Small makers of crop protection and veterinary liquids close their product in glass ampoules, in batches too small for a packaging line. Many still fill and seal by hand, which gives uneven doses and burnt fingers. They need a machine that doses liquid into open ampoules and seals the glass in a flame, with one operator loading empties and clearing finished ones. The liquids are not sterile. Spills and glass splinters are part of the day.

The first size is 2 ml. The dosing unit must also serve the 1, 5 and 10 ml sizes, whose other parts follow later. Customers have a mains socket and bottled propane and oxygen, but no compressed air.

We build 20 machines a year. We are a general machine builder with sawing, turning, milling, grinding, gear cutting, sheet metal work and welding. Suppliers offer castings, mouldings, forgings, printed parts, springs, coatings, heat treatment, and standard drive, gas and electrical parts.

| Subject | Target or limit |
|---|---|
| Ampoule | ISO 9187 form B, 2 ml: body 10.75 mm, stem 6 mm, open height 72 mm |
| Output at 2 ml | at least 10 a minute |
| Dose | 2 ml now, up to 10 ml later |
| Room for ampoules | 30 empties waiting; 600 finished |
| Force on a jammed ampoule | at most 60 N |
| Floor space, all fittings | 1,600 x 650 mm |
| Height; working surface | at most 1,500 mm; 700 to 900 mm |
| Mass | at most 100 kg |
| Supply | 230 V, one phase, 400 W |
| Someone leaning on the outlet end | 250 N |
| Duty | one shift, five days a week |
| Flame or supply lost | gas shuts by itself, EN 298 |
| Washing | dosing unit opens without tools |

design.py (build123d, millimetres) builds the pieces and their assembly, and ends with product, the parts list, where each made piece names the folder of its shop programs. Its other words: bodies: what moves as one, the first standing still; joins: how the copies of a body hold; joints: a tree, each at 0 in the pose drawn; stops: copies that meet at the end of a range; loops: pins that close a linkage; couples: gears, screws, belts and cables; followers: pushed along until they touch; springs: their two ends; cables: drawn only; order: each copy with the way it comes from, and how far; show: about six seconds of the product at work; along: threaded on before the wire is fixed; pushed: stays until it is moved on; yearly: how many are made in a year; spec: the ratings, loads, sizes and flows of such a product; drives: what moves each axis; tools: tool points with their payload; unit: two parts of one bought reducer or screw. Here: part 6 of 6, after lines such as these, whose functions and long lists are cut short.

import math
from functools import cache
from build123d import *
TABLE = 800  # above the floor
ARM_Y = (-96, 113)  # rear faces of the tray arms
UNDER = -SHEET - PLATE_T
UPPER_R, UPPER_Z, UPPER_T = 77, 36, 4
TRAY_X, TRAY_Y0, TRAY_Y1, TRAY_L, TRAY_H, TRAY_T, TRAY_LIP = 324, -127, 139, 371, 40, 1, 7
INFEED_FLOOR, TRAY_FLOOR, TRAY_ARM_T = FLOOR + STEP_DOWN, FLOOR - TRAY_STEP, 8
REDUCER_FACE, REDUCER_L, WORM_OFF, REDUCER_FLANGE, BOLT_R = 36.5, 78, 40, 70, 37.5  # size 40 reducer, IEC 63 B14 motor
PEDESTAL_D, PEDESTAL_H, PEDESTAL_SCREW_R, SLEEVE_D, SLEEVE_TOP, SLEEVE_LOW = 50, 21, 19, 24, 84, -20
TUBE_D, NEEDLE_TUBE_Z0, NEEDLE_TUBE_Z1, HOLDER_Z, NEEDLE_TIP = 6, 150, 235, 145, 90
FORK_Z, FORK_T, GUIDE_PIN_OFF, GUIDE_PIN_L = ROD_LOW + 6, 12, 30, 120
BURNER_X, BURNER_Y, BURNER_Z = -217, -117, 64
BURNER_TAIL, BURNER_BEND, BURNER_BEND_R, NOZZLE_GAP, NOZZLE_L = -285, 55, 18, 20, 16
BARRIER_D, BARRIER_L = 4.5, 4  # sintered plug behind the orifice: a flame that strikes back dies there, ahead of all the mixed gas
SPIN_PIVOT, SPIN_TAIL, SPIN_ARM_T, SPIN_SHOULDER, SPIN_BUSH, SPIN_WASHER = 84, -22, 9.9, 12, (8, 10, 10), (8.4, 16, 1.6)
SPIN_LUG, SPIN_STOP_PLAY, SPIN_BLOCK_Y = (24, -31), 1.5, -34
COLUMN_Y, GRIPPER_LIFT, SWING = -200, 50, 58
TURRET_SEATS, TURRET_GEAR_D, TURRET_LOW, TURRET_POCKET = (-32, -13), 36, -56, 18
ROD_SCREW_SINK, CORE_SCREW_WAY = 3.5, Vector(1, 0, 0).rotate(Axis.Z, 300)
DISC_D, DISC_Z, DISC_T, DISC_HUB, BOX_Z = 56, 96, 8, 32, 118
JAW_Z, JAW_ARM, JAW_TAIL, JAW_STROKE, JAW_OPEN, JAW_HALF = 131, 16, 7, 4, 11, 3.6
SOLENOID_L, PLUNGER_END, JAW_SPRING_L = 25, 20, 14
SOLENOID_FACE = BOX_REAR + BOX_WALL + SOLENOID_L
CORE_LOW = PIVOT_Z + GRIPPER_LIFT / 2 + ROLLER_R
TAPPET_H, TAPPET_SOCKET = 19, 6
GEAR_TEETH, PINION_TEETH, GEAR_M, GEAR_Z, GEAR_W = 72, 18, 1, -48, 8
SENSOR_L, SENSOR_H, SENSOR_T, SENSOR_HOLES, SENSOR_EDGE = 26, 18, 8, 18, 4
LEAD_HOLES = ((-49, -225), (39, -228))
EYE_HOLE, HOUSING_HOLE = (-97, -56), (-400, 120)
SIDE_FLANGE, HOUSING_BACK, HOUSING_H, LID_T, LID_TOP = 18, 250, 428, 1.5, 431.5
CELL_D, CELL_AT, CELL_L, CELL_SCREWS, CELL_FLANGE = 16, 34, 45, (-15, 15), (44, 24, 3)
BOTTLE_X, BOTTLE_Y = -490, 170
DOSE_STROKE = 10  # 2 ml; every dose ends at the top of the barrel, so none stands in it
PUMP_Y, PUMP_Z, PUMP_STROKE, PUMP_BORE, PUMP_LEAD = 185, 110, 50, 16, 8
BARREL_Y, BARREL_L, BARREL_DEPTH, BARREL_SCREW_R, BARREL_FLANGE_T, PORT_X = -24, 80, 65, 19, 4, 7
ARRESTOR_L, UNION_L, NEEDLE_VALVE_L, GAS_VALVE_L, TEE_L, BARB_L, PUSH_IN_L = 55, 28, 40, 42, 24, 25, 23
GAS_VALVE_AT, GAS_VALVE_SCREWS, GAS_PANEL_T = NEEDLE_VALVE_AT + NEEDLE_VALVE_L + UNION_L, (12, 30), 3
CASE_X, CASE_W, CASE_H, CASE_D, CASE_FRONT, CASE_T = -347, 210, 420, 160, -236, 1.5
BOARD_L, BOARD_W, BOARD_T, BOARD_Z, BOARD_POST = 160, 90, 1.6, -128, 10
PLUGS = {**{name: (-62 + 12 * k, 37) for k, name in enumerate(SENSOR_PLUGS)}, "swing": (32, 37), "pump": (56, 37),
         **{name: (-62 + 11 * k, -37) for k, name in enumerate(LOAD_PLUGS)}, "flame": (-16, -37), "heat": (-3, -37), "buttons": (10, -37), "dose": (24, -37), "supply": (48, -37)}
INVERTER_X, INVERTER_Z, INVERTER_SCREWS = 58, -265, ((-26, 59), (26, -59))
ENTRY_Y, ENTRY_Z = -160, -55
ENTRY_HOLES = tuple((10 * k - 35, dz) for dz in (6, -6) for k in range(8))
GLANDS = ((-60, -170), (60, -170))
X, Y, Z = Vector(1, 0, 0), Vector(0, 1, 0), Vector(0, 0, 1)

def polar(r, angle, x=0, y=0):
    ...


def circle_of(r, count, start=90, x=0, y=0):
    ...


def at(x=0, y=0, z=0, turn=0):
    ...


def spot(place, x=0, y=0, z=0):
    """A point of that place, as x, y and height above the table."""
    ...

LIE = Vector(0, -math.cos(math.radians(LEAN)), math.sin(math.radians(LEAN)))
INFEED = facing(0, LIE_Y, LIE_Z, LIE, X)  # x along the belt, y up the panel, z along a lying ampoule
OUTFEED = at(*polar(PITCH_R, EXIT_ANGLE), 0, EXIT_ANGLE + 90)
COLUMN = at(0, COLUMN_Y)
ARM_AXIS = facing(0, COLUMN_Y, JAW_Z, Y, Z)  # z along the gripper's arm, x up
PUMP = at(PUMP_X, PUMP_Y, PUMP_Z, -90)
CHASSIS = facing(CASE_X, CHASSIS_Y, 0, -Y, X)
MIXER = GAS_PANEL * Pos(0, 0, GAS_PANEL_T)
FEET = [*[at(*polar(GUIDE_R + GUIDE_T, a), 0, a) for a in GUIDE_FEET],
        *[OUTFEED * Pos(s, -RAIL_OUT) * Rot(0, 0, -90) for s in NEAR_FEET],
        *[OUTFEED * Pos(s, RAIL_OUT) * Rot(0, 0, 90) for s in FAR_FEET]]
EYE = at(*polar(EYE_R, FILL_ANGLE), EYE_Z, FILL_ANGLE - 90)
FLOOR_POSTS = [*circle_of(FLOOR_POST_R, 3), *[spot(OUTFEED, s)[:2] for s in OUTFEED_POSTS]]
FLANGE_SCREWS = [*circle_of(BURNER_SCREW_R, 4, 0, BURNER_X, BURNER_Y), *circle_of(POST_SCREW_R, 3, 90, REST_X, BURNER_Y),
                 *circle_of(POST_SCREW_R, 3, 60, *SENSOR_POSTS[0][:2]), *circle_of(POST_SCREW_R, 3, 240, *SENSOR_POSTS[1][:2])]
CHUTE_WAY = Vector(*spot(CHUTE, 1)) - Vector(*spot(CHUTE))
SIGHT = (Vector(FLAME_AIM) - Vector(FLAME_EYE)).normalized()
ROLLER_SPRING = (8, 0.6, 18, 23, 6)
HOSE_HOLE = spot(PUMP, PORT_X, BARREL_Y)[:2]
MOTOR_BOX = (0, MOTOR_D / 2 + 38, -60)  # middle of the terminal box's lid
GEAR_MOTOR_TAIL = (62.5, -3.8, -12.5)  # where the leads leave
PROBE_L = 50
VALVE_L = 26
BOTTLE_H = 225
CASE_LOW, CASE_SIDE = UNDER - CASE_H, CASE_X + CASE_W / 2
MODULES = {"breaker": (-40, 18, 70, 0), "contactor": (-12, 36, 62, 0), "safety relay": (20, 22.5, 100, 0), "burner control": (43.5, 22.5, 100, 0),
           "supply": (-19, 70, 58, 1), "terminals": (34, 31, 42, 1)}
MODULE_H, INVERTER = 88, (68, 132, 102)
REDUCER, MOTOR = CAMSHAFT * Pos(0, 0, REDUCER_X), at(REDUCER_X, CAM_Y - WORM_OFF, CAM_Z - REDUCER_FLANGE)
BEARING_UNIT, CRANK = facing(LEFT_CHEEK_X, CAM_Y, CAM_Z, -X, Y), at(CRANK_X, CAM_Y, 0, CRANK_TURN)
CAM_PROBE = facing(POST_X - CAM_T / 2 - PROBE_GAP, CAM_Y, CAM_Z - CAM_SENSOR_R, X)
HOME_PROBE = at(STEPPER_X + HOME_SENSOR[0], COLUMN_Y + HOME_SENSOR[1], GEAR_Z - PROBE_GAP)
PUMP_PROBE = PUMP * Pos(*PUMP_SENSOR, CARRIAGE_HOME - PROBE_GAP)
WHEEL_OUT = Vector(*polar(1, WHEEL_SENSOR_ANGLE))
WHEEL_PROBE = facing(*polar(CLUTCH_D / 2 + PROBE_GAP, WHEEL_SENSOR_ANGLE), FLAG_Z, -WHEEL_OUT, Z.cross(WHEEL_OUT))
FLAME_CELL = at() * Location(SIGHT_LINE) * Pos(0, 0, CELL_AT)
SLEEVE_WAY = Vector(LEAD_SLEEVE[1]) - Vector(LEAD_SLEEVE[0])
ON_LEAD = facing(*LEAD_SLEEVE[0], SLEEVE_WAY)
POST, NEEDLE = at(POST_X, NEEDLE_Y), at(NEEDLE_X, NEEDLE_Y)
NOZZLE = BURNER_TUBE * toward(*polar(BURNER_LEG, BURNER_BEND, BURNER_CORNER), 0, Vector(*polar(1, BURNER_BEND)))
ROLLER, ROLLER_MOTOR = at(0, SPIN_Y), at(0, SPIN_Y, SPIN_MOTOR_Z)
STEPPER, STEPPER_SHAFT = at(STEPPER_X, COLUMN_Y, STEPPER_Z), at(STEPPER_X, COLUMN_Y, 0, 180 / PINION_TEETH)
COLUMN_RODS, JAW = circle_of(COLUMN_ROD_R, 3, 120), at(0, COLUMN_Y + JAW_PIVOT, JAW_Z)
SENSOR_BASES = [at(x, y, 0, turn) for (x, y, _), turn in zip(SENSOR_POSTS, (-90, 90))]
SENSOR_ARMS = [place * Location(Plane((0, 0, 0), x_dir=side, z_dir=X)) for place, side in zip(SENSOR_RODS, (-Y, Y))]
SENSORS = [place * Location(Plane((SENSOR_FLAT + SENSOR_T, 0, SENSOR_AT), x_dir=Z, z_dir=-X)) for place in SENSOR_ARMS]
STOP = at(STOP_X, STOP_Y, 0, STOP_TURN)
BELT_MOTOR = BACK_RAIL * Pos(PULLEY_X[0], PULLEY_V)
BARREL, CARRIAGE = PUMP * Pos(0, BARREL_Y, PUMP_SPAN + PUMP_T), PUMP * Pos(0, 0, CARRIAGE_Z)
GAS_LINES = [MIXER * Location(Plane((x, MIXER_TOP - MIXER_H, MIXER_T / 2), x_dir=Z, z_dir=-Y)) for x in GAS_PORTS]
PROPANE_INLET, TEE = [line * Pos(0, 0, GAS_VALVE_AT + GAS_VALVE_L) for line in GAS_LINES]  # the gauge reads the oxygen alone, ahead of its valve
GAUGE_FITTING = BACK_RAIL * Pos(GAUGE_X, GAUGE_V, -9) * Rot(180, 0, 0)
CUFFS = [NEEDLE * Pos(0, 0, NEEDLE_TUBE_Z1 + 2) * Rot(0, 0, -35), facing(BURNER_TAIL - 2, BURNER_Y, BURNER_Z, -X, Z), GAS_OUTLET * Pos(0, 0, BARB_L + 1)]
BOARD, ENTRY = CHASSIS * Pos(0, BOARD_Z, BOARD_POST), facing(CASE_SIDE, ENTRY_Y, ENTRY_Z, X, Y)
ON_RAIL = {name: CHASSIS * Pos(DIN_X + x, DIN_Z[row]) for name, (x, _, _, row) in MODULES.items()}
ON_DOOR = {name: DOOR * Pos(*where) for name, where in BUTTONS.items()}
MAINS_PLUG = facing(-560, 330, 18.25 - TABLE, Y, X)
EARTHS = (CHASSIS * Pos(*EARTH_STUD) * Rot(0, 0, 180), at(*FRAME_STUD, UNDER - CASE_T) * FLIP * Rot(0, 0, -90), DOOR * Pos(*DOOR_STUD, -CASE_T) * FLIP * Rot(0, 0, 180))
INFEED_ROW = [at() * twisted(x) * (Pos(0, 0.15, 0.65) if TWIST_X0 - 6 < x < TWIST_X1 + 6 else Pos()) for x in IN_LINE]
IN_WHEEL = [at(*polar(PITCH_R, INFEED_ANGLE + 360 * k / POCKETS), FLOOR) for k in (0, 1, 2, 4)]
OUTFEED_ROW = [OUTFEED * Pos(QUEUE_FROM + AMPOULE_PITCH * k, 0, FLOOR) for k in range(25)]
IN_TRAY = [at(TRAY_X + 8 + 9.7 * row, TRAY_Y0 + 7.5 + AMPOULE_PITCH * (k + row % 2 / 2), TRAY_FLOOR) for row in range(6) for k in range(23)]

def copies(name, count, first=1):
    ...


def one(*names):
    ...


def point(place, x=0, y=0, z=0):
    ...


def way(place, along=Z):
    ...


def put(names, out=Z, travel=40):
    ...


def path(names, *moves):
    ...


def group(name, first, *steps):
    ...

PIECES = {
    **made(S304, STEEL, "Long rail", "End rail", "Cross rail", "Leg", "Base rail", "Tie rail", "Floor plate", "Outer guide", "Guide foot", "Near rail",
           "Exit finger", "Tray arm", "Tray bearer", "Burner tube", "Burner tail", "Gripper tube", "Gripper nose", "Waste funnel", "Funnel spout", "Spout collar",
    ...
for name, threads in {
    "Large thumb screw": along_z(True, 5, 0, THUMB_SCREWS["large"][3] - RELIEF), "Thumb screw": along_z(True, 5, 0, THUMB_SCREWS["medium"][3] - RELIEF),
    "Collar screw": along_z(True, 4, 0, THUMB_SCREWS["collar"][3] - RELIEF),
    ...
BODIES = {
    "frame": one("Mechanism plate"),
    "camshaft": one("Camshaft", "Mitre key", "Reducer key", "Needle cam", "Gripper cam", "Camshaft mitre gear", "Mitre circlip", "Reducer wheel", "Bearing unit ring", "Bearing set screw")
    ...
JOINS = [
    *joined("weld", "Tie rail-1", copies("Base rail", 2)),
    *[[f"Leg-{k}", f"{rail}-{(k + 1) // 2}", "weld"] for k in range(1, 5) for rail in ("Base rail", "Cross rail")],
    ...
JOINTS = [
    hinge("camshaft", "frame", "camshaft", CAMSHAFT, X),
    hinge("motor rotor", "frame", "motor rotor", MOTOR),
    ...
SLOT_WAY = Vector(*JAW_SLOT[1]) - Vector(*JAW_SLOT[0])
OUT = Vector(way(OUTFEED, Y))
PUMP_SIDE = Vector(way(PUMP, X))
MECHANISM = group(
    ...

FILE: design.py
    put(one("Guide pin"), -Z, 20),
    group("spindle", one("Spindle"),
          put(one("Spindle bearing inner ring", "Spindle bearing outer ring"), -Z), put(one("Spindle spacer"), Z, 80),
          put(["Spindle bearing inner ring-2", "Spindle bearing outer ring-2"], Z, 60)),
    group("spindle unit", one("Spindle housing"), put(one("Spindle seal"), -Z, 70), put(["@spindle"], -Z, 100), put(one("Spindle circlip"), -Z, 25)),
    put(["@spindle unit"], -Z, 60), put(copies("Spindle housing screw", 3), -Z, 60),
    group("roller shaft", one("Roller shaft"), put(one("Roller bearing inner ring", "Roller bearing outer ring"), -Z, 20), put(one("Roller spacer"), Z, 40),
          put(["Roller bearing inner ring-2", "Roller bearing outer ring-2"], Z, 30)),

    group("roller drive", one("Roller arm"), put(one("Roller arm bush"), Z, 15), put(one("Gear motor", "Gear motor shaft"), -Z, 20), put(copies("Roller motor screw", 4)),
          put(["@roller shaft"], Z, 20), put(one("Coupling set screw"), Y), put(one("Roller housing"), Z, 50), put(copies("Roller housing screw", 2))),
    put(["@roller drive"], -Z, 60), put(copies("Roller arm washer", 2), -Z, 10), put(copies("Roller arm screw", 2), -Z),
    group("roller spring", one("Spring block"), put(one("Roller spring"), Y, 10)), put(["@roller spring"], -Y, 20), put(copies("Spring block screw", 2), -Z),
    group("pan lid", one("Pan lid"), put(one("Sensor block"), Z, 10), put(copies("Sensor block screw", 2), -Z, 15), put(["Proximity sensor-4"], WHEEL_OUT, 25), put(["Sensor nut-4"], WHEEL_OUT, 45)),
    put(copies("Lid standoff", 3), -Z, 60), put(["@pan lid"], -Z, 40), put(copies("Pan standoff", 3), -Z, 20),
    put(one("Spindle key"), X, 10),
    group("clutch", one("Geneva hub"), *[put([f"Clutch plunger-{k}", f"Clutch ball-{k}"], Z, 25) for k in (1, 2, 3)]),
    put(["@clutch"], -Z, 40), put(one("Geneva wheel"), -Z, 20), put(one("Clutch washer"), -Z, 10), put(one("Wheel screw"), -Z, 25),
    group("crank", one("Geneva crank"), put(one("Geneva pin"), Z, 20)),
    group("crank unit", one("Crank block"), put(one("Crank bush"), Z, 20), put(["Crank bush-2"], -Z, 20), put(["@crank"], Z, 80), put(one("Crank mitre gear"), -Z, 30),
          put(one("Crank gear pin"), way(CRANK, Y), 60), put(copies("Pillar", 2), Z, 10), put(copies("Crank block washer", 2), -Z, 15), put(copies("Crank block screw", 2), -Z, 70)),
    put(["@crank unit"], -Z, 130), put(copies("Pillar screw", 2)),
    *[step for k, side, out in ((1, "Needle", X), (2, "Gripper", -X)) for step in (
        group(f"{side} lever", one(f"{side} lever"), put([f"Lever bush-{k}"], out, 15),
              *[put([f"Follower stud-{n}", f"Follower roller-{n}"], out, 25) for n in (2 * k - 1, 2 * k)], put(copies("Follower nut", 2, 2 * k - 1), -out, 15)),)],
    group("left cheek", one("Left cheek"), put(copies("Cheek dowel", 2), Z, 20), put(one("Needle stub"), X, 20), put(one("Stub washer"), -X, 10), put(one("Stub screw"), -X, 20),
          put(["@Needle lever"], X, 30), put(one("Lever circlip"), X, 10),
          put(one("Proximity sensor"), -X, 45), put(one("Sensor nut"), -X, 30), put(one("Bearing unit", "Bearing unit ring"), -X, 25), put(copies("Bearing bolt", 2), -X)),
    group("main motor", one("Reducer case", "Reducer wheel", "Reducer worm"), put(one("Motor", "Motor shaft"), -Z, 30), *[path([f"Motor bolt-{k + 1}"], Z * 13, Vector(*spot) * 2) for k, spot in enumerate(circle_of(BOLT_R, 4, 45))]),
    group("right cheek", one("Right cheek"), put(copies("Cheek dowel", 2, 3), Z, 20), put(["@main motor"], -X, 20), put(copies("Reducer screw", 4), X), put(one("Gripper stub"), -X, 20),
          put(["Stub washer-2"], X, 10), put(["Stub screw-2"], X, 20), put(["@Gripper lever"], -X, 30), put(["Lever circlip-2"], -X, 10)),
    group("camshaft unit", one("Camshaft"), put(one("Mitre circlip"), X, 160), put(one("Mitre key"), Z, 10), put(one("Camshaft mitre gear"), -X, 200), put(copies("Cam key", 2), Z, 10),
          put(one("Needle cam"), -X, 100), put(one("Gripper cam"), X, 150), put(["Cam set screw-1", "Cam set screw-3"], -Y), put(["Cam set screw-2"], Y), put(one("Reducer key"), Z, 10),
          put(["@left cheek"], -X, 100), put(one("Bearing set screw"), Y, 60), put(["@right cheek"], X, 140)),
    put(["@camshaft unit"], -Z, 150), put(copies("Cheek screw", 4), -Z),
    path(one("Geneva pan"), -Z * 20, Y * 330), put(copies("Pan screw", 3), -Z, 15),
    put(one("Front mitre guard"), -Y, 60), put(copies("Guard screw", 2), -Z, 80), put(one("Rear mitre guard"), Y, 60), put(copies("Guard bolt", 2), -Y, 40), put(copies("Guard nut", 2), Y, 40),
)

CONTROL_BOX = group(
    "control box", one("Control case"),
    put(copies("Gland", 2), -Z), put(one("Entry plate"), X, 10), put(copies("Entry screw", 2), X),
    group("chassis", one("Chassis"), put(copies("Chassis nut", 7) + copies("Board nut", 4), Y, 10), put(copies("DIN rail", 2), -Y, 10), put(copies("DIN rail screw", 4), -Y, 20),
          put(one("Earth lug"), -Y, 10), put(one("Earth lock washer"), -Y, 10), put(one("Chassis earth screw"), -Y, 20),
          put(one("Circuit breaker", "Safety relay", "Power supply", "Terminal block"), -Y, 110), put(one("Contactor", "Burner control"), -Y, 110),
          put(one("Inverter"), -Y, 110), put(copies("Inverter screw", 2), -Y, 110), put(copies("Board standoff", 4), -Y, 20), put(one("Controller board"), -Y, 20), put(copies("Board screw", 4), -Y, 20)),
    put(["@chassis"], -Y, 170), put(copies("Chassis screw", 4), -Y, 170),
)

GRIPPER = [
    group("turret", one("Turret"), put(copies("Column bush", 3) + ["Core bush-2"], Z, 20), put(one("Core bush"), -Z),
          put(one("Turret bearing inner ring", "Turret bearing outer ring"), -Z), put(one("Turret spacer"), Z, 70),
          put(["Turret bearing inner ring-2", "Turret bearing outer ring-2"], Z, 60),
          put(one("Turret ring"), Z, 90), put(one("Turret circlip"), -Z, 30)),
    put(["@turret"], Z, 100), put(copies("Turret ring screw", 3), Z, 60),
    path(one("Turret gear"), -Z * 18, -Y * 120), put(one("Gear set screw"), -Y, 80),
    put(copies("Stepper standoff", 3), -Z, 60),
    group("swing drive", one("Stepper plate"), put(one("Swing stepper", "Swing stepper shaft"), -Z, 30), put(copies("Swing stepper screw", 4)), put(one("Pinion")),
          put(one("Pinion set screw"), way(STEPPER_SHAFT, Y), 50), put(["Proximity sensor-2"], -Z, 20), put(["Sensor nut-2"], -Z, 50)),
    put(["@swing drive"], -Z, 200), put(copies("Stepper plate screw", 3), -Z, 60),
    path(one("Gripper spring"), -Z * 18.5, -Y * 100), put(one("Tappet"), -Y, 100), put(one("Lead bush"), -Y, 10),
    group("jaws", one("Pull rod"), put(one("Jaw pin"), Z, 10), put(["Jaw-1"], -Z, 15), put(["Jaw-2"], Z, 15)),
    group("arm", one("Gripper tube"), put(one("Gripper nose"), Y, 10), put(["@jaws"], Y, 110), put(one("Jaw pivot"), Z, 15)),
    group("solenoid", one("Solenoid", "Plunger"), put(one("Jaw spring"), Y, 20), put(one("Plunger clip"), way(ARM_AXIS, Y), 15)),
    group("column", one("Column disc"), put(one("Core tube"), -Z, 25), put(copies("Column rod", 3), -Z, 15), put(copies("Column rod screw", 3))),
    put(["@column"], Z, 130), put(one("Gripper set screw"), -X, 8),  # the rods' screws are tightened now, from above
    put(one("Head stem"), Z, 70), put(one("Core set screw"), CORE_SCREW_WAY),
    group("head", one("Gripper head"), put(one("Gripper sleeve"), Y, 10), put(one("Sleeve set screw"), X, 15)), put(["@head"], Z, 10), put(copies("Head screw", 2)),
    put(["@solenoid"], Z, 30), put(one("Solenoid washer"), -Y, 10), put(one("Solenoid screw"), -Y, 20), put(["@arm"], Y, 70), put(["Gripper set screw-2"], Z, 10),
    put(one("Head cover"), Z, 30), put(copies("Cover screw", 2), Z, 10), put(["Cover screw-3"], -X, 10), put(["Cover screw-4"], X, 10),
]

HOUSING = [
    group("carriage", one("Pump carriage"), put(copies("Carriage bush", 2), Z, 20), put(one("Lead nut"), -Z, 20), put(copies("Lead nut screw", 2), -Z, 20)),
    group("piston", one("Piston"), put(one("Piston guide ring"), Z, 20), put(one("Piston ring"), Z, 10)),
    group("pump", one("Pump foot"), put(one("Pump stepper", "Lead screw"), -Z, 110), put(copies("Pump stepper screw", 4), Z, 100), put(["Proximity sensor-3"], -Z, 30), put(["Sensor nut-3"], -Z, 50),
          put(copies("Pump rod", 2), Z, 20), put(["@carriage"], Z, 100), put(one("Pump bridge"), Z, 30), put(copies("Pump set screw", 2), -PUMP_SIDE, 10), put(copies("Pump set screw", 2, 3), PUMP_SIDE, 10),
          put(["@piston"], Z, 50), put(["Large thumb screw-3"], -Z, 15), put(one("Pump barrel"), Z, 65), put(copies("Small thumb screw", 2, 2), Z, 90), put(one("Suction valve", "Delivery valve"), Z, 10)),
    group("right side", one("Right side"), put(copies("Panel nut", 4), -LIE, 10), put(copies("Lid nut", 2), -Y, 10), put(["@pump"], -X, 10), put(copies("Pump wall screw", 4), X, 25),
          group("flame sensor", one("Sight holder"), put(one("Flame sensor"), -SIGHT, 25), put(copies("Sight screw", 2), -SIGHT, 50)), put(["@flame sensor"], -X, 10), put(copies("Sight screw", 2, 3), X, 20)),
    group("left side", one("Left side"), put(copies("Panel nut", 4, 5), -LIE, 10), put(copies("Lid nut", 2, 3), -Y, 10)),
    put(["@right side"], Z, 100), put(["@left side"], Z, 10), path(copies("Side screw", 2), Z * 14, X * 40), path(copies("Side screw", 2, 3), Z * 14, -X * 40), put(copies("Side nut", 2), -Z),
    group("front panel", one("Front panel"), put(copies("Hold-down nut", 2), -LIE, 10)),
    group("pulley bracket", one("Pulley bracket"), put(one("Pulley bush"), LIE, 10)),
    group("top guide", one("Top guide"), put(copies("Hold-down", 2), way(INFEED, Y), 10), put(copies("Top guide screw", 2), way(INFEED, Y), 30)),
    group("infeed", one("Back rail"), put(["Gear motor-2", "Gear motor shaft-2"], -LIE, 20), put(copies("Belt motor screw", 4), LIE, 20), put(["@front panel"], -LIE, 40),
          put(one("Belt bed"), LIE, 10), put(copies("Bed screw", 3), -LIE, 30), put(one("Drive pulley"), LIE, 15), put(one("Pulley set screw"), way(INFEED, Y), 9),
          put(one("Idler pulley"), LIE, 10), put(one("Idler screw"), LIE, 60), put(one("Idler nut"), -LIE, 15), put(one("Belt"), LIE, 45),
          put(["@pulley bracket"], LIE, 15), put(copies("Bracket screw", 2), LIE, 25), put(["@top guide"], LIE, 20), put(copies("Hold-down screw", 2), LIE, 25),
          put(one("Gauge"), LIE, 20), put(one("Gauge nut"), -LIE, 20), put(one("Gauge fitting"), -LIE, 20)),
    put(["@infeed"], LIE, 60), put(copies("Panel screw", 6) + copies("Back rail screw", 2), LIE, 60),
    put(one("Housing lid"), Z, 450), put(copies("Lid screw", 4), Y, 20), put(one("Hose grommet"), Z, 10),
    path(one("Bottle"), Z * 30, Y * 160),
]

ORDER = [
    {"put": one("Tie rail")}, put(one("Base rail"), -X), put(["Base rail-2"], X), put(copies("Leg", 4)), put(copies("Cross rail", 2)),
    put(one("Long rail"), -Y), put(["Long rail-2"], Y), put(copies("End rail", 2)), put(copies("Tray arm", 2), X, 170), put(copies("Tray bearer", 2), Z, 20),
    put(copies("Tube plug", 2), -Y, 20), put(copies("Tube plug", 2, 3), Y, 20), put(copies("Rivet nut", 4), -Z, 25),
    put(copies("Plate rivet nut", 4) + copies("Trim rivet nut", 14), Z, 25), put(copies("Rail rivet nut", 2), -X, 20), put(copies("Rail rivet nut", 2, 3), X, 20),
    *[step for k in range(1, 5) for step in (group(f"foot {k}", [f"Levelling foot-{k}"], put([f"Foot nut-{k}"], Z, 50)), put([f"@foot {k}"], -Z))],
    MECHANISM, path(["@mechanism"], -X * 15, Z * 450), put(copies("Plate bolt", 4), Z, 70),
    CONTROL_BOX, put(["@control box"], -Z, 60), path(copies("Case screw", 4), -Z * 48, -Y * 200),
    *[path([name], -Z * 48, -Y * 60) for name in ("Earth lug-2", "Earth lock washer-2", "Frame earth screw-1")],
    group("door", one("Control door"), put(one("Start button", "Stop button", "Emergency stop", "Main switch", "Gas switch", "Reset button") + copies("Setting knob", 3), -Y, 20),
          put(copies("Contact block", 6) + copies("Potentiometer", 3), Y, 20), *[put([name], Y, 15) for name in ("Earth lug-3", "Earth lock washer-3", "Door earth nut-1")]),
    put(["@door"], -Y, 60), put(copies("Door screw", 4), -Y, 20),
    put(one("Top sheet"), Z, 60), put(copies("Lead grommet", 3) + one("Housing grommet"), Z, 10), put(one("Roller upstand"), Z, 35),
    put(copies("Long trim", 2)), put(copies("End trim", 2)), put(copies("Trim screw", 12), Z, 20), put(one("Fence"), Z, 10), put(copies("Fence screw", 2), Z, 50),
    group("bin shelf", one("Bin shelf"), put(one("Waste chute"), CHUTE_WAY, 165)), put(["@bin shelf"], CHUTE_WAY, 140), put(copies("Shelf screw", 2), X, 20), path(one("Waste bin"), Z * 5, X * 180),
    group("funnel", one("Funnel spout"), put(one("Spout collar"), Z, 80), put(one("Waste funnel"), Z, 15)), put(["@funnel"], Z, 60),
    *HOUSING,
    put(copies("Floor spacer", len(FLOOR_POSTS)), Z, 10), put(one("Floor plate")), put(copies("Floor screw", len(FLOOR_POSTS))), put(one("Floor nut"), -Z, 20),
    put(["Spindle key-2"], X, 10),
    group("star wheel", one("Wheel hub"), put(one("Wheel dowel"), Z, 30), put(one("Lower disc"), -Z, 10), put(copies("Disc screw", 3), -Z, 15), put(one("Upper disc"), Z, 10)),
    put(["@star wheel"], Z, 30), put(one("Wheel cap"), Z, 10), put(["Wheel screw-2"], Z, 20),
    put(one("Twist block"), LIE, 70), put(copies("Twist block washer", 2), Z, 50), put(copies("Twist block screw", 2), Z, 60),
    group("roller", one("Roller hub"), put(one("Roller tyre"), Z, 25)), put(["@roller"]), put(one("Roller set screw"), X, 60),
    *[step for k, rail in ((1, "Outer guide"), (3, "Near rail"), (5, "Exit finger")) for step in (
        group(rail, one(rail), *[step for n in (k, k + 1) for step in (put([f"Guide foot-{n}"], way(FEET[n - 1], X), 10), put([f"Guide screw-{n}"], way(FEET[n - 1], -X), 10),
                                                                               put([f"Guide nut-{n}"], way(FEET[n - 1], X), 10))]),)],
    put(["@Outer guide"], Vector(*polar(1, 225)), 30), put(["@Near rail"], -OUT, 10), path(["@Exit finger"], Z * 2, Vector(way(OUTFEED, X)) * 56, Z * 50),
    put(copies("Guide foot screw", len(FEET)), Z, 50),
    put(copies("Sensor spacer", 2), Z, 10), put(one("Ampoule sensor"), Z, 30), put(copies("Ampoule sensor screw", 2), Z, 50),
    put(copies("Ampoule in pocket", len(IN_WHEEL)), Z, 80),  # the stations are set to these
    *GRIPPER,
    group("needle sleeve", one("Needle sleeve"), put(one("Needle bush"), -Z, 20), put(["Needle bush-2"], Z, 25), put(one("Wiper"), Z, 10)),
    put(["@needle sleeve"], Z, 30), put(copies("Pedestal screw", 3), Z, 100),
    put(one("Needle spring"), -Y, 200), put(one("Needle fork"), -Y, 200), put(one("Lift rod"), Z, 190), put(one("Fork set screw"), X, 15), put(one("Clamp collar"), Z, 20),
    group("needle", one("Needle tube"), put(one("Needle holder"), -Z, 15), put(one("Cannula"), -Z, 15)),
    group("needle head", one("Needle head"), put(one("Needle arm"), X, 40), put(one("Large thumb screw"), Z, 15), put(["@needle"], -Z, 75), put(one("Small thumb screw"), X, 15),
          put(one("Hose cuff"), Z, 20), {"put": one("Hose tie"), "in_place": "tied"}),
    put(["@needle head"], Z, 70), put(one("Collar screw"), -Y, 15),
    put(one("Burner base", "Rest base") + copies("Sensor base", 2), Z, 10), put(copies("Flange screw", len(FLANGE_SCREWS)), Z, 70),
    put(one("Burner rest"), Z, 70), put(one("Thumb screw"), -Y, 15),
    group("yoke", one("Burner yoke"), put(one("Burner stem"), -Z, 15), put(one("Yoke washer")), put(one("Yoke screw"), Z, 50)),
    put(["@yoke"], Z, 70), put(one("Burner clamp screw"), -Y, 15),
    group("nozzle", one("Nozzle"), put(one("Flame barrier"), way(NOZZLE, -Z), 15)),
    group("burner tube", one("Burner tube"), put(one("Burner tail"), -X, 10), put(["@nozzle"], way(NOZZLE), 10), put(one("Burner drum"), -X, 100), put(["Large thumb screw-2"], Z, 15),
          put(one("Gas hose cuff"), -X, 20), {"put": ["Hose tie-2"], "in_place": "tied"}),
    put(["@burner tube"], Z, 30), put(one("Knurled nut"), -Y, 15),
    *[step for k in (1, 2) for step in (
        group(f"sensor post {k}", [f"Sensor rod-{k}"], put([f"Sensor arm-{k}"], way(SENSOR_ARMS[k - 1]), 30), put([f"Thumb screw-{k + 4}"], Z, 15),
              put([f"Lift sensor-{k}"], way(SENSORS[k - 1], -Z), 10), put(copies("Lift sensor screw", 2, 2 * k - 1), way(SENSORS[k - 1], -Z), 20)),
        put([f"@sensor post {k}"], Z, 70), put([f"Thumb screw-{k + 2}"], way(SENSOR_BASES[k - 1], -Y), 15))],
    group("stop rod", one("Stop rod"), put(one("Stop grip"), way(STOP, X), 60)),
    group("stop", one("Stop post"), put(["@stop rod"], way(STOP, X), 30), put(["Thumb screw-2"], Z, 15)), put(["@stop"], Z, 10), put(one("Stop post screw"), -Z),
    group("gas mixer", one("Gas mixer"), put(copies("Flashback arrestor", 2), -Z, 10), put(copies("Gas union", 2), -Z, 10), put(copies("Needle valve", 2), -Z, 10),
          put(copies("Gas union", 2, 3), -Z, 10), put(copies("Gas valve", 2), -Z, 10),
          put(one("Gauge tee"), -Z, 10), put(copies("Hose barb", 2), -Z, 10), put(["Hose barb-3"], -Y, 10), put(["Gas hose cuff-2"], -Y, 20), put(one("Hose clamp"), -Y, 20),
          put(one("Gas panel"), X, 10), put(copies("Gas valve screw", 4), X, 15)),
    put(["@gas mixer"], -X, 15), put(copies("Mixer screw", 2), -X, 50),
    put(one("Tray"), Z, 50), put(one("Mains plug")), put(one("Lead sleeve"), way(ON_LEAD), 20), put(one("Row pusher"), LIE, 50),
    *[put([f"Empty ampoule-{k + 1}"], way(place), 45) for k, place in enumerate(INFEED_ROW)],
    put(copies("Sealed ampoule", len(OUTFEED_ROW)), Z, 30), put(copies("Finished ampoule", len(IN_TRAY)), Z, 45),
]

# Supply and wiring
# 230 V, 1.8 A: plug, terminal block, main switch, C6 breaker; from there the 24 V supply and, through the contactor, the inverter and main motor (1.1 A).
#   Chassis, door, and the case with the mechanism plate each have an earth wire on a screw of their own; the main motor's is in its cable.
# 24 V logic rail, 0.3 A, from the 4 A supply: the safety relay, the board's 5 V regulator and, behind a 0.5 A fuse, the seven sensors, each with its own plug and input.
# 24 V load rail, 2.9 A at most, through the safety relay: swing and pump steppers (a driver module each, 1 A a phase), roller and belt motors (a MOSFET each, 0.25 A),
#   the inverter's run input (a MOSFET), the burner control (0.5 A with its valves) and the jaw solenoid (a MOSFET: 0.7 A for 0.15 s to pull in, then chopped to 0.26 A,
#   2.5 W, to hold; 2.8 W over a cycle, where it may take 4).
# The emergency stop opens both channels of the safety relay, which drops the contactor and the load rail: all drives stop and both gas valves shut.
#   Releasing it starts nothing: the relay closes only on the reset button, in series with the contactor's mirror contact. While the load rail is off, two transistors
#   hold the microcontroller in reset with all outputs off; it then waits for the start button and homes both steppers.
# Only the burner control feeds the propane and oxygen valves (0.2 A each). The gas switch opens them for 5 s for lighting by hand; they stay open while the UV cell
#   sees the flame, and after a loss of flame or supply they stay shut until it is switched again. A volt-free contact tells the board that the flame burns.
# The wheel sensor must see one flag of the clutch's hub pass at each step, and stand on the next; if not, the clutch has let go and the board stops the drive.
# The board halts the camshaft at each turn while needle and gripper are down, for the time set on the heat knob: with 2.2 s the stem has 3.1 s of flame before
#   the pull, the dose leaves the needle at 1 m/s, and 12 ampoules are closed in a minute.
# Start and stop buttons and the dose and heat potentiometers go to inputs of the board, the speed potentiometer to the inverter.
# Leads at 24 V end in JST XH plugs (loads 2 ways, sensors 3, steppers 4), leads at 5 V in the smaller JST PH (flame contact 2, potentiometers 3, buttons 4):
#   plugs that fit each other's sockets have the same pin-out.


def end(place, x=0, y=0, z=0, out=Z, body="frame"):
    """A point of a cable that is fixed to a place, with its heading there."""
    return [body, point(place, x, y, z), way(place, out)]


def cable(d, finish, *stations):
    """A plain (x, y, height) lies on the frame and heads along its neighbours."""
    through = [s if isinstance(s, list) else ["frame", point(at(*s))] for s in stations]
    for before, here, after in zip([through[0], *through], through, [*through[1:], through[-1]]):
        if len(here) == 2:
            heading = (Vector(after[1]) - Vector(here[1])).normalized() if after is not here else Vector()
            heading += (Vector(here[1]) - Vector(before[1])).normalized() if before is not here else Vector()
            here.append([round(v, 4) for v in heading.normalized()])
    return {"d": d, "finish": finish, "through": through}


def to_entry(hole, aside=0):
    dy, dz = ENTRY_HOLES[hole]
    return [end(ENTRY, dy - aside, dz, -14), end(ENTRY, dy - aside, dz, 8)]


def from_board(plug, hole, aside=0):
    """From its plug on the board out through the entry plate."""
    place = BOARD * Pos(*PLUGS[plug]) * Pos(aside, 0)
    (x, _, z), (dy, dz) = spot(place), ENTRY_HOLES[hole]
    behind_buttons = [(CASE_SIDE - 42, ENTRY_Y + dy - aside + 18, ENTRY_Z + dz - 4)] if dy < -30 else []
    return [end(place, z=BOARD_T + 7), (x + 8, ENTRY_Y + 0.5 * dy - aside + 20, z + 8), *behind_buttons, *to_entry(hole, aside)]


def from_burner_control(x, hole):
    return [terminal("burner control", x), inside(30 + x, -130, 66 + x), *to_entry(hole)]


def into_housing(start, hole, angle):
    x, y = polar(5.5, angle, *HOUSING_HOLE)
    lane = -200 - 4 * hole % 20
    return [*start, (lane, -95, -48), (lane - 25, -30, -45), (x + 40, y - 40, -45), end(at(x, y, -16)), end(at(x, y, 3))]


def terminal(name, x, top=1, out=1):
    """On a rail module's upper or lower row of screws."""
    return end(ON_RAIL[name], x, top * MODULE_H / 2, MODULES[name][2] - 28, Y * top * out)


def contacts(name, x=0, out=1):
    return end(ON_DOOR[name], x, 0, -45, -Z * out)


def inside(x, z, deep):
    return spot(CHASSIS, x, z, deep)


DARK, PALE, WIRE, GREEN = "black rubber", "#e3dac6 rubber", "grey plastic", "#9ab52e plastic"
INVERTER_AT, INVERTER_END = CHASSIS * Pos(INVERTER_X, INVERTER_Z), INVERTER[1] / 2 - 14
GLAND_AT = [at(CASE_X + dx, y, CASE_LOW) for dx, y in GLANDS]
CABLES = [
    cable(9, "#f4f0e6 rubber", end(CUFFS[0], body="needle"), (-87, -35, 273), (-125, -35, 296), (-204, -20, 316), (-250, 20, 390), (-290, 110, 490),
          end(at(*HOSE_HOLE, LID_TOP + 12), out=-Z), end(BARREL, PORT_X, 0, BARREL_L + VALVE_L, -Z)),  # product hose
    cable(9, "#f4f0e6 rubber", end(BARREL, -PORT_X, 0, BARREL_L + VALVE_L), (-420, 180, 375), end(at(BOTTLE_X, BOTTLE_Y, BOTTLE_H), out=-Z), end(at(BOTTLE_X, BOTTLE_Y, 12), out=-Z)),
    cable(10, PALE, end(CUFFS[1]), (-346, -117, 55), (-422, -117, 32), (-540, -150, 12), (-590, -245, 12), (-635, -252, 11), (-662, -230, 3), end(CUFFS[2], out=-Z)),  # gas hose
    cable(4, "#3d6fb0 plastic", end(TEE, -PUSH_IN_L, 0, TEE_L / 2 - 1, -X), (-570, -90, -215), (-490, 60, -120), (-430, 110, -66), end(at(*HOUSING_HOLE, -16)), end(at(*HOUSING_HOLE, 3)),
          (-400, 135, 230), (-372, 150, 290), end(GAUGE_FITTING, z=PUSH_IN_L, out=-Z)),  # oxygen tube to the gauge
    cable(4, DARK, *from_board("camshaft", 12), (-222, -135, -120), (-228, -110, -190), end(CAM_PROBE, z=-PROBE_L)),
    cable(4, DARK, *from_board("turret home", 9), (-195, -198, -75), (-100, -205, -118), (-32, -182, -124), end(HOME_PROBE, z=-PROBE_L)),
    cable(4, DARK, *from_board("swing", 10), (-195, -192, -66), (-120, -200, -86), end(STEPPER, -21.15, 0, -32, X)),
    *[cable(1.5, colour, *from_board("jaws", 8, s), (-190, -210 - s, -70), (-155, -228 - s, -125), (-110, -234 - s, -160), (-65, -234 - s, -125), (-28 + s, -232 - s, -76),
            end(COLUMN, s, -12, CORE_LOW + 8.5, Y, "gripper"), end(COLUMN, s, -3, CORE_LOW + 8.5, Y, "gripper"), end(COLUMN, s, 0.5, CORE_LOW + 15, body="gripper"),
            end(COLUMN, s, 0, BOX_Z - 4, body="gripper"), end(COLUMN, s, SOLENOID_FACE + 1.5, BOX_Z + 5, body="gripper"))
      for s, colour in ((-0.8, "red plastic"), (0.8, "black plastic"))],  # the solenoid's two leads; their loop gives for the lift and for a raised head
    cable(5, PALE, *from_board("gripper high", 0), (-195, -208, -46), (-110, -232, -40), (-64, -233, -33), end(at(*LEAD_HOLES[0], -12)), end(at(*LEAD_HOLES[0], 3)),
          (-58, -213, 35), (-60, -204, 66), end(SENSORS[0], -SENSOR_L / 2 + 5, SENSOR_EDGE, SENSOR_T / 2, -Y)),
    cable(5, PALE, *from_board("gripper low", 1), (-195, -214, -40), (-110, -241, -38), (0, -246, -36), (28, -240, -33), end(at(*LEAD_HOLES[1], -12)), end(at(*LEAD_HOLES[1], 3)),
          end(ON_LEAD), end(ON_LEAD, z=SLEEVE_WAY.length), (60, -212, 68), (57, -202, 84), end(SENSORS[1], -SENSOR_L / 2 + 5, SENSOR_EDGE, SENSOR_T / 2, -Y)),
    cable(4, DARK, *from_board("ampoule", 14), (-205, -100, -61), (-171, -72, -60), (-140, -68, -50), (-108, -62, -36), end(at(*EYE_HOLE, -12)), end(at(*EYE_HOLE, 3)),
          end(EYE, 0, SENSOR_EDGE, SENSOR_T / 2, -Y)),
    cable(4, DARK, *from_board("roller", 2), (-195, -188, -50), (-150, -186, -48), (-100, -162, -32), (-42, -156, -30), (30, -156, -30), (78, -140, -32),
          end(ROLLER_MOTOR, *GEAR_MOTOR_TAIL, -X, "roller arm")),
    cable(4, DARK, *into_housing(from_board("belt", 3), 3, 225), (-425, 95, 24), (-480, 42, 18), end(BELT_MOTOR, *GEAR_MOTOR_TAIL, -X)),
    cable(4, DARK, *into_housing(from_board("pump", 4), 4, 45), (-390, 160, 58), end(PUMP, 0, -21.15, -32, Y)),
    cable(4, DARK, *into_housing(from_board("pump home", 5), 5, 135), (-388, 175, 45), end(PUMP_PROBE, z=-PROBE_L)),
    cable(4, DARK, *into_housing(from_burner_control(7, 6), 6, 315), (-410, 118, 130), (-412, 130, 200), end(FLAME_CELL, z=CELL_L, out=-Z)),
    cable(4, DARK, *from_board("wheel", 7), (-195, -90, -36), (-190, 5, -40), (-140, 36, -46), end(WHEEL_PROBE, z=-PROBE_L)),
    *[cable(4, DARK, *from_burner_control(x, hole), (-212, -110, -70), (-232, -60, -72), (-480, -50, -140 - 3 * hole), *[spot(MIXER, 4 * s, -256, z) for z in (-25, 25)],
            end(line, 36, 0, GAS_VALVE_AT + GAS_VALVE_L / 2 + 14, -Z)) for x, hole, s, line in zip((-2, 2.5), (11, 13), (-1, 1), GAS_LINES)],  # propane and oxygen valves
    cable(8, DARK, end(MAINS_PLUG, out=-Z), (-560, 150, 6 - TABLE), (-530, -60, 30 - TABLE), (-440, -160, 190 - TABLE), end(GLAND_AT[0], z=-26), end(GLAND_AT[0], z=10),
          terminal("terminals", -8, -1, -1)),  # mains
    cable(8, DARK, end(INVERTER_AT, 0, -INVERTER_END, 80, -Y), end(GLAND_AT[1], z=10, out=-Z), end(GLAND_AT[1], z=-26, out=-Z), (-240, -130, -510), (-20, -60, -440),
          end(MOTOR, 0, MOTOR_BOX[1] - 20, MOTOR_BOX[2] - 38)),  # main motor
    cable(2.5, GREEN, terminal("terminals", 11, -1), inside(24, -401, 12), inside(40, -384, 4), end(EARTHS[0], 13, 0, 2.1, -X)),
    cable(2.5, GREEN, terminal("terminals", 11), inside(2, -287, 45), inside(-20, -291, 70), inside(-42, -280, 85), inside(-50, -200, 85), inside(-45, -110, 85), inside(-20, -45, 75), end(EARTHS[1], 13, 0, 2.1, -X)),
    cable(2.5, GREEN, terminal("terminals", 4, -1), inside(3, -410, 40), inside(3, -400, 110), end(EARTHS[2], 13, 0, 2.1, -X)),
    cable(4, WIRE, terminal("terminals", -8), inside(-25, -290, 75), inside(-72, -260, 84), inside(-74, -160, 80), contacts("main switch", -7, -1)),
    cable(4, WIRE, contacts("main switch", 7), inside(-66, -155, 58), terminal("breaker", 0, 1, -1)),
    cable(4, WIRE, terminal("breaker", 4, -1), inside(-62, -292, 40), terminal("contactor", -8, -1, -1)),
    cable(4, WIRE, terminal("breaker", -4, -1), terminal("supply", -18, 1, -1)),
    cable(4, WIRE, terminal("contactor", -8), inside(-10, -178, 45), inside(40, -182, 60), end(INVERTER_AT, -10, INVERTER_END, 70, -Y)),
    cable(3, WIRE, terminal("supply", 18), terminal("safety relay", -5, -1, -1)),
    cable(3, WIRE, terminal("safety relay", -7), inside(-32, -176, 55), terminal("contactor", 10, 1, -1)),
    cable(3, WIRE, terminal("safety relay", 0), inside(25, -110, 78), contacts("emergency stop", 0, -1)),
    cable(3, WIRE, terminal("safety relay", -3.5), inside(20, -145, 82), contacts("reset", -6, -1)),
    cable(3, WIRE, contacts("reset", 6), inside(20, -160, 62), inside(-35, -168, 45), terminal("contactor", 3, 1, -1)),  # the mirror contact
    cable(3, WIRE, terminal("safety relay", 5, -1), inside(-2, -296, 72), terminal("burner control", 0, -1, -1)),
    cable(3, WIRE, terminal("burner control", -8), inside(0, -145, 78), contacts("gas", 0, -1)),
    cable(3, WIRE, terminal("burner control", -5), inside(-8, -162, 55), end(BOARD, *PLUGS["flame"], BOARD_T + 7, -Z)),
    cable(5, WIRE, terminal("safety relay", 6), inside(25, -170, 60), end(BOARD, *PLUGS["supply"], BOARD_T + 10, -Z)),
    cable(3, WIRE, end(BOARD, *PLUGS["inverter"], BOARD_T + 7), inside(30, -178, 85), end(INVERTER_AT, 10, INVERTER_END, 90, -Y)),
    *[cable(3, WIRE, contacts(name), inside(-10, -125, 60), end(BOARD, *PLUGS["buttons"], BOARD_T + 7, -Z)) for name in ("start", "stop")],
    cable(3, WIRE, contacts("dose"), inside(-20, -160, 68), end(BOARD, *PLUGS["dose"], BOARD_T + 7, -Z)),
    cable(3, WIRE, contacts("heat"), end(BOARD, *PLUGS["heat"], BOARD_T + 7, -Z)),
    cable(3, WIRE, contacts("speed"), inside(70, -175, 85), end(INVERTER_AT, 22, INVERTER_END, 80, -Y)),
]

product = {
    "name": "Ampoule filling and sealing machine",
    "yearly": 20,
    "pieces": PIECES,
    "bodies": BODIES,
    "joins": JOINS,
    "joints": JOINTS,
    "stops": [{"joint": "roller arm", "at": 0, "between": ["Roller arm-1", "Roller arm screw-2"]}, {"joint": "pump", "at": DOSE_STROKE, "between": one("Pump carriage", "Pump bridge")}],
    "loops": [{"between": [f"{side} jaw", "plunger"], "type": "slot", "at": point(JAW, 0, -JAW_TAIL), "axis": [0, 0, 1], "along": [s * SLOT_WAY.X, SLOT_WAY.Y, 0]} for side, s in (("right", 1), ("left", -1))],
    "couples": [
        {"follows": "motor rotor", "drive": "camshaft", "ratio": 60, "between": one("Reducer worm", "Reducer wheel"), "unit": True},
        {"follows": "crank", "drive": "camshaft", "ratio": -1, "between": one("Crank mitre gear", "Camshaft mitre gear")},
        {"follows": "swing rotor", "drive": "swing", "ratio": -GEAR_TEETH / PINION_TEETH, "between": one("Pinion", "Turret gear")},
        {"follows": "lead screw", "drive": "pump", "ratio": 360 / PUMP_LEAD, "between": one("Lead screw", "Lead nut"), "unit": True},
        {"follows": "idler", "drive": "belt", "between": one("Idler pulley", "Drive pulley"), "belt": "Belt-1"},
    ],
    "followers": [
        {"joint": "star wheel", "between": one("Geneva wheel", "Geneva pin"), "pushed": True},
        {"joint": "needle lever", "between": ["Follower roller-1", "Needle cam-1"], "toward": -1},
        {"joint": "needle lift", "between": ["Lift rod-1", "Follower roller-2"], "toward": -1},
        {"joint": "gripper lever", "between": ["Follower roller-3", "Gripper cam-1"], "toward": -1},
        {"joint": "gripper lift", "between": ["Tappet-1", "Follower roller-4"], "toward": -1},
    ],
    "springs": [
        {"copy": "Needle spring-1", "from": ["needle", point(POST, z=FORK_Z + FORK_T)], "to": ["frame", point(POST, z=SLEEVE_LOW)]},
        {"copy": "Gripper spring-1", "from": ["gripper", point(COLUMN, z=CORE_LOW + TAPPET_H)], "to": ["turret", point(COLUMN, z=TURRET_LOW + TURRET_POCKET)]},
        {"copy": "Jaw spring-1", "from": ["gripper", point(ARM_AXIS, z=SOLENOID_FACE)], "to": ["plunger", point(ARM_AXIS, z=SOLENOID_FACE + JAW_SPRING_L)]},
        {"copy": "Roller spring-1", "from": ["frame", point(ROLLER, SPIN_TAIL, SPIN_BLOCK_Y, UNDER - 5)], "to": ["roller arm", point(ROLLER, SPIN_TAIL, SPIN_BLOCK_Y + ROLLER_SPRING[2], UNDER - 5)]},
    ],
    "drives": [
        {"joint": "camshaft", "by": one("Motor", "Motor shaft"), "rated": 6, "peak": 7, "speed": 135},  # where the limiter slips; the springs on the cams ask 2.5
        {"joint": "swing", "by": one("Swing stepper", "Swing stepper shaft"), "rated": 0.9, "peak": 1.5, "speed": 180},
        {"joint": "jaws", "by": one("Solenoid", "Plunger"), "rated": 5.5, "peak": 7, "speed": 40},
        {"joint": "pump", "by": one("Pump stepper", "Lead screw"), "rated": 100, "peak": 140, "speed": 50},
        {"joint": "roller", "by": ["Gear motor-1", "Gear motor shaft-1"], "rated": 0.28, "peak": 0.8, "speed": 360},
        {"joint": "belt", "by": ["Gear motor-2", "Gear motor shaft-2"], "rated": 0.28, "peak": 0.8, "speed": 360},
    ],
    "tools": [{"on": "Jaw-1", "at": point(JAW, 0, JAW_ARM), "payload_kg": 0.002}, {"on": "Upper disc-1", "at": point(NEEDLE, z=UPPER_Z), "payload_kg": 0.13}],
    "cables": CABLES,
    "order": ORDER,

    "show": [
        {"move": {"camshaft": 95, "jaws": JAW_STROKE, "roller": 300, "belt": 90}, "seconds": 1},
        {"move": {"pump": DOSE_STROKE, "roller": 960, "belt": 290}, "seconds": 2.2},  # the camshaft waits: one ampoule is filled, another heated
        {"move": {"camshaft": 115, "jaws": 0.65, "roller": 1050, "belt": 320}, "seconds": 0.3},  # the jaws close on the stem
        {"move": {"camshaft": 190, "roller": 1290, "belt": 390}, "seconds": 0.8},
        {"move": {"camshaft": 260, "swing": SWING, "pump": DOSE_STROKE / 2, "roller": 1530, "belt": 460}, "seconds": 0.8},
        {"move": {"camshaft": 295, "jaws": JAW_STROKE, "pump": 0, "roller": 1650, "belt": 500}, "seconds": 0.4},
        {"move": {"camshaft": 360, "swing": 0, "jaws": 0, "roller": 1890, "belt": 570}, "seconds": 0.8},
    ],
    "spec": {
        "grams": 82000, "volts": 230, "watts": 400,
        # The flame itself is no piece; these are the estimated temperatures of what stands near it
        "hot": {"Nozzle-1": 200, "Burner tube-1": 60, **dict.fromkeys(copies("Jaw", 2), 120),
                **dict.fromkeys(one("Burner rest", "Burner drum", "Burner yoke", "Burner stem", "Burner base", "Burner tail", "Flame sensor"), 35)},
        "loads": [{"on": "Tray arm-1", "newtons": 250, "way": [0, 0, -1], "at": point(at(TRAY_X + TRAY_L - 10, ARM_Y[0] - TRAY_ARM_T / 2, TRAY_FLOOR - TRAY_T))}],  # someone leans on the tray
        "flows": [
            {"of": "water", "bar": 1, "in": point(BARREL, -PORT_X, 0, BARREL_L + VALVE_L - 1), "out": point(BARREL, PORT_X, 0, BARREL_L + VALVE_L - 1), "bore": 2},
            {"of": "water", "bar": 1, "in": point(NEEDLE, z=NEEDLE_TUBE_Z1 - 1), "out": point(NEEDLE, z=NEEDLE_TIP + 1), "bore": 1},
            # the gas passes through the pores of the flame barrier, between these two
            {"of": "gas", "bar": 0.5, "in": point(at(BURNER_TAIL + 1, BURNER_Y, BURNER_Z)), "out": point(NOZZLE, z=-2), "bore": 2},
            {"of": "gas", "bar": 0.5, "in": point(NOZZLE, z=BARRIER_L + 0.8), "out": point(NOZZLE, z=NOZZLE_L / 2 - 0.5), "bore": 0.9},
        ],
    },
}
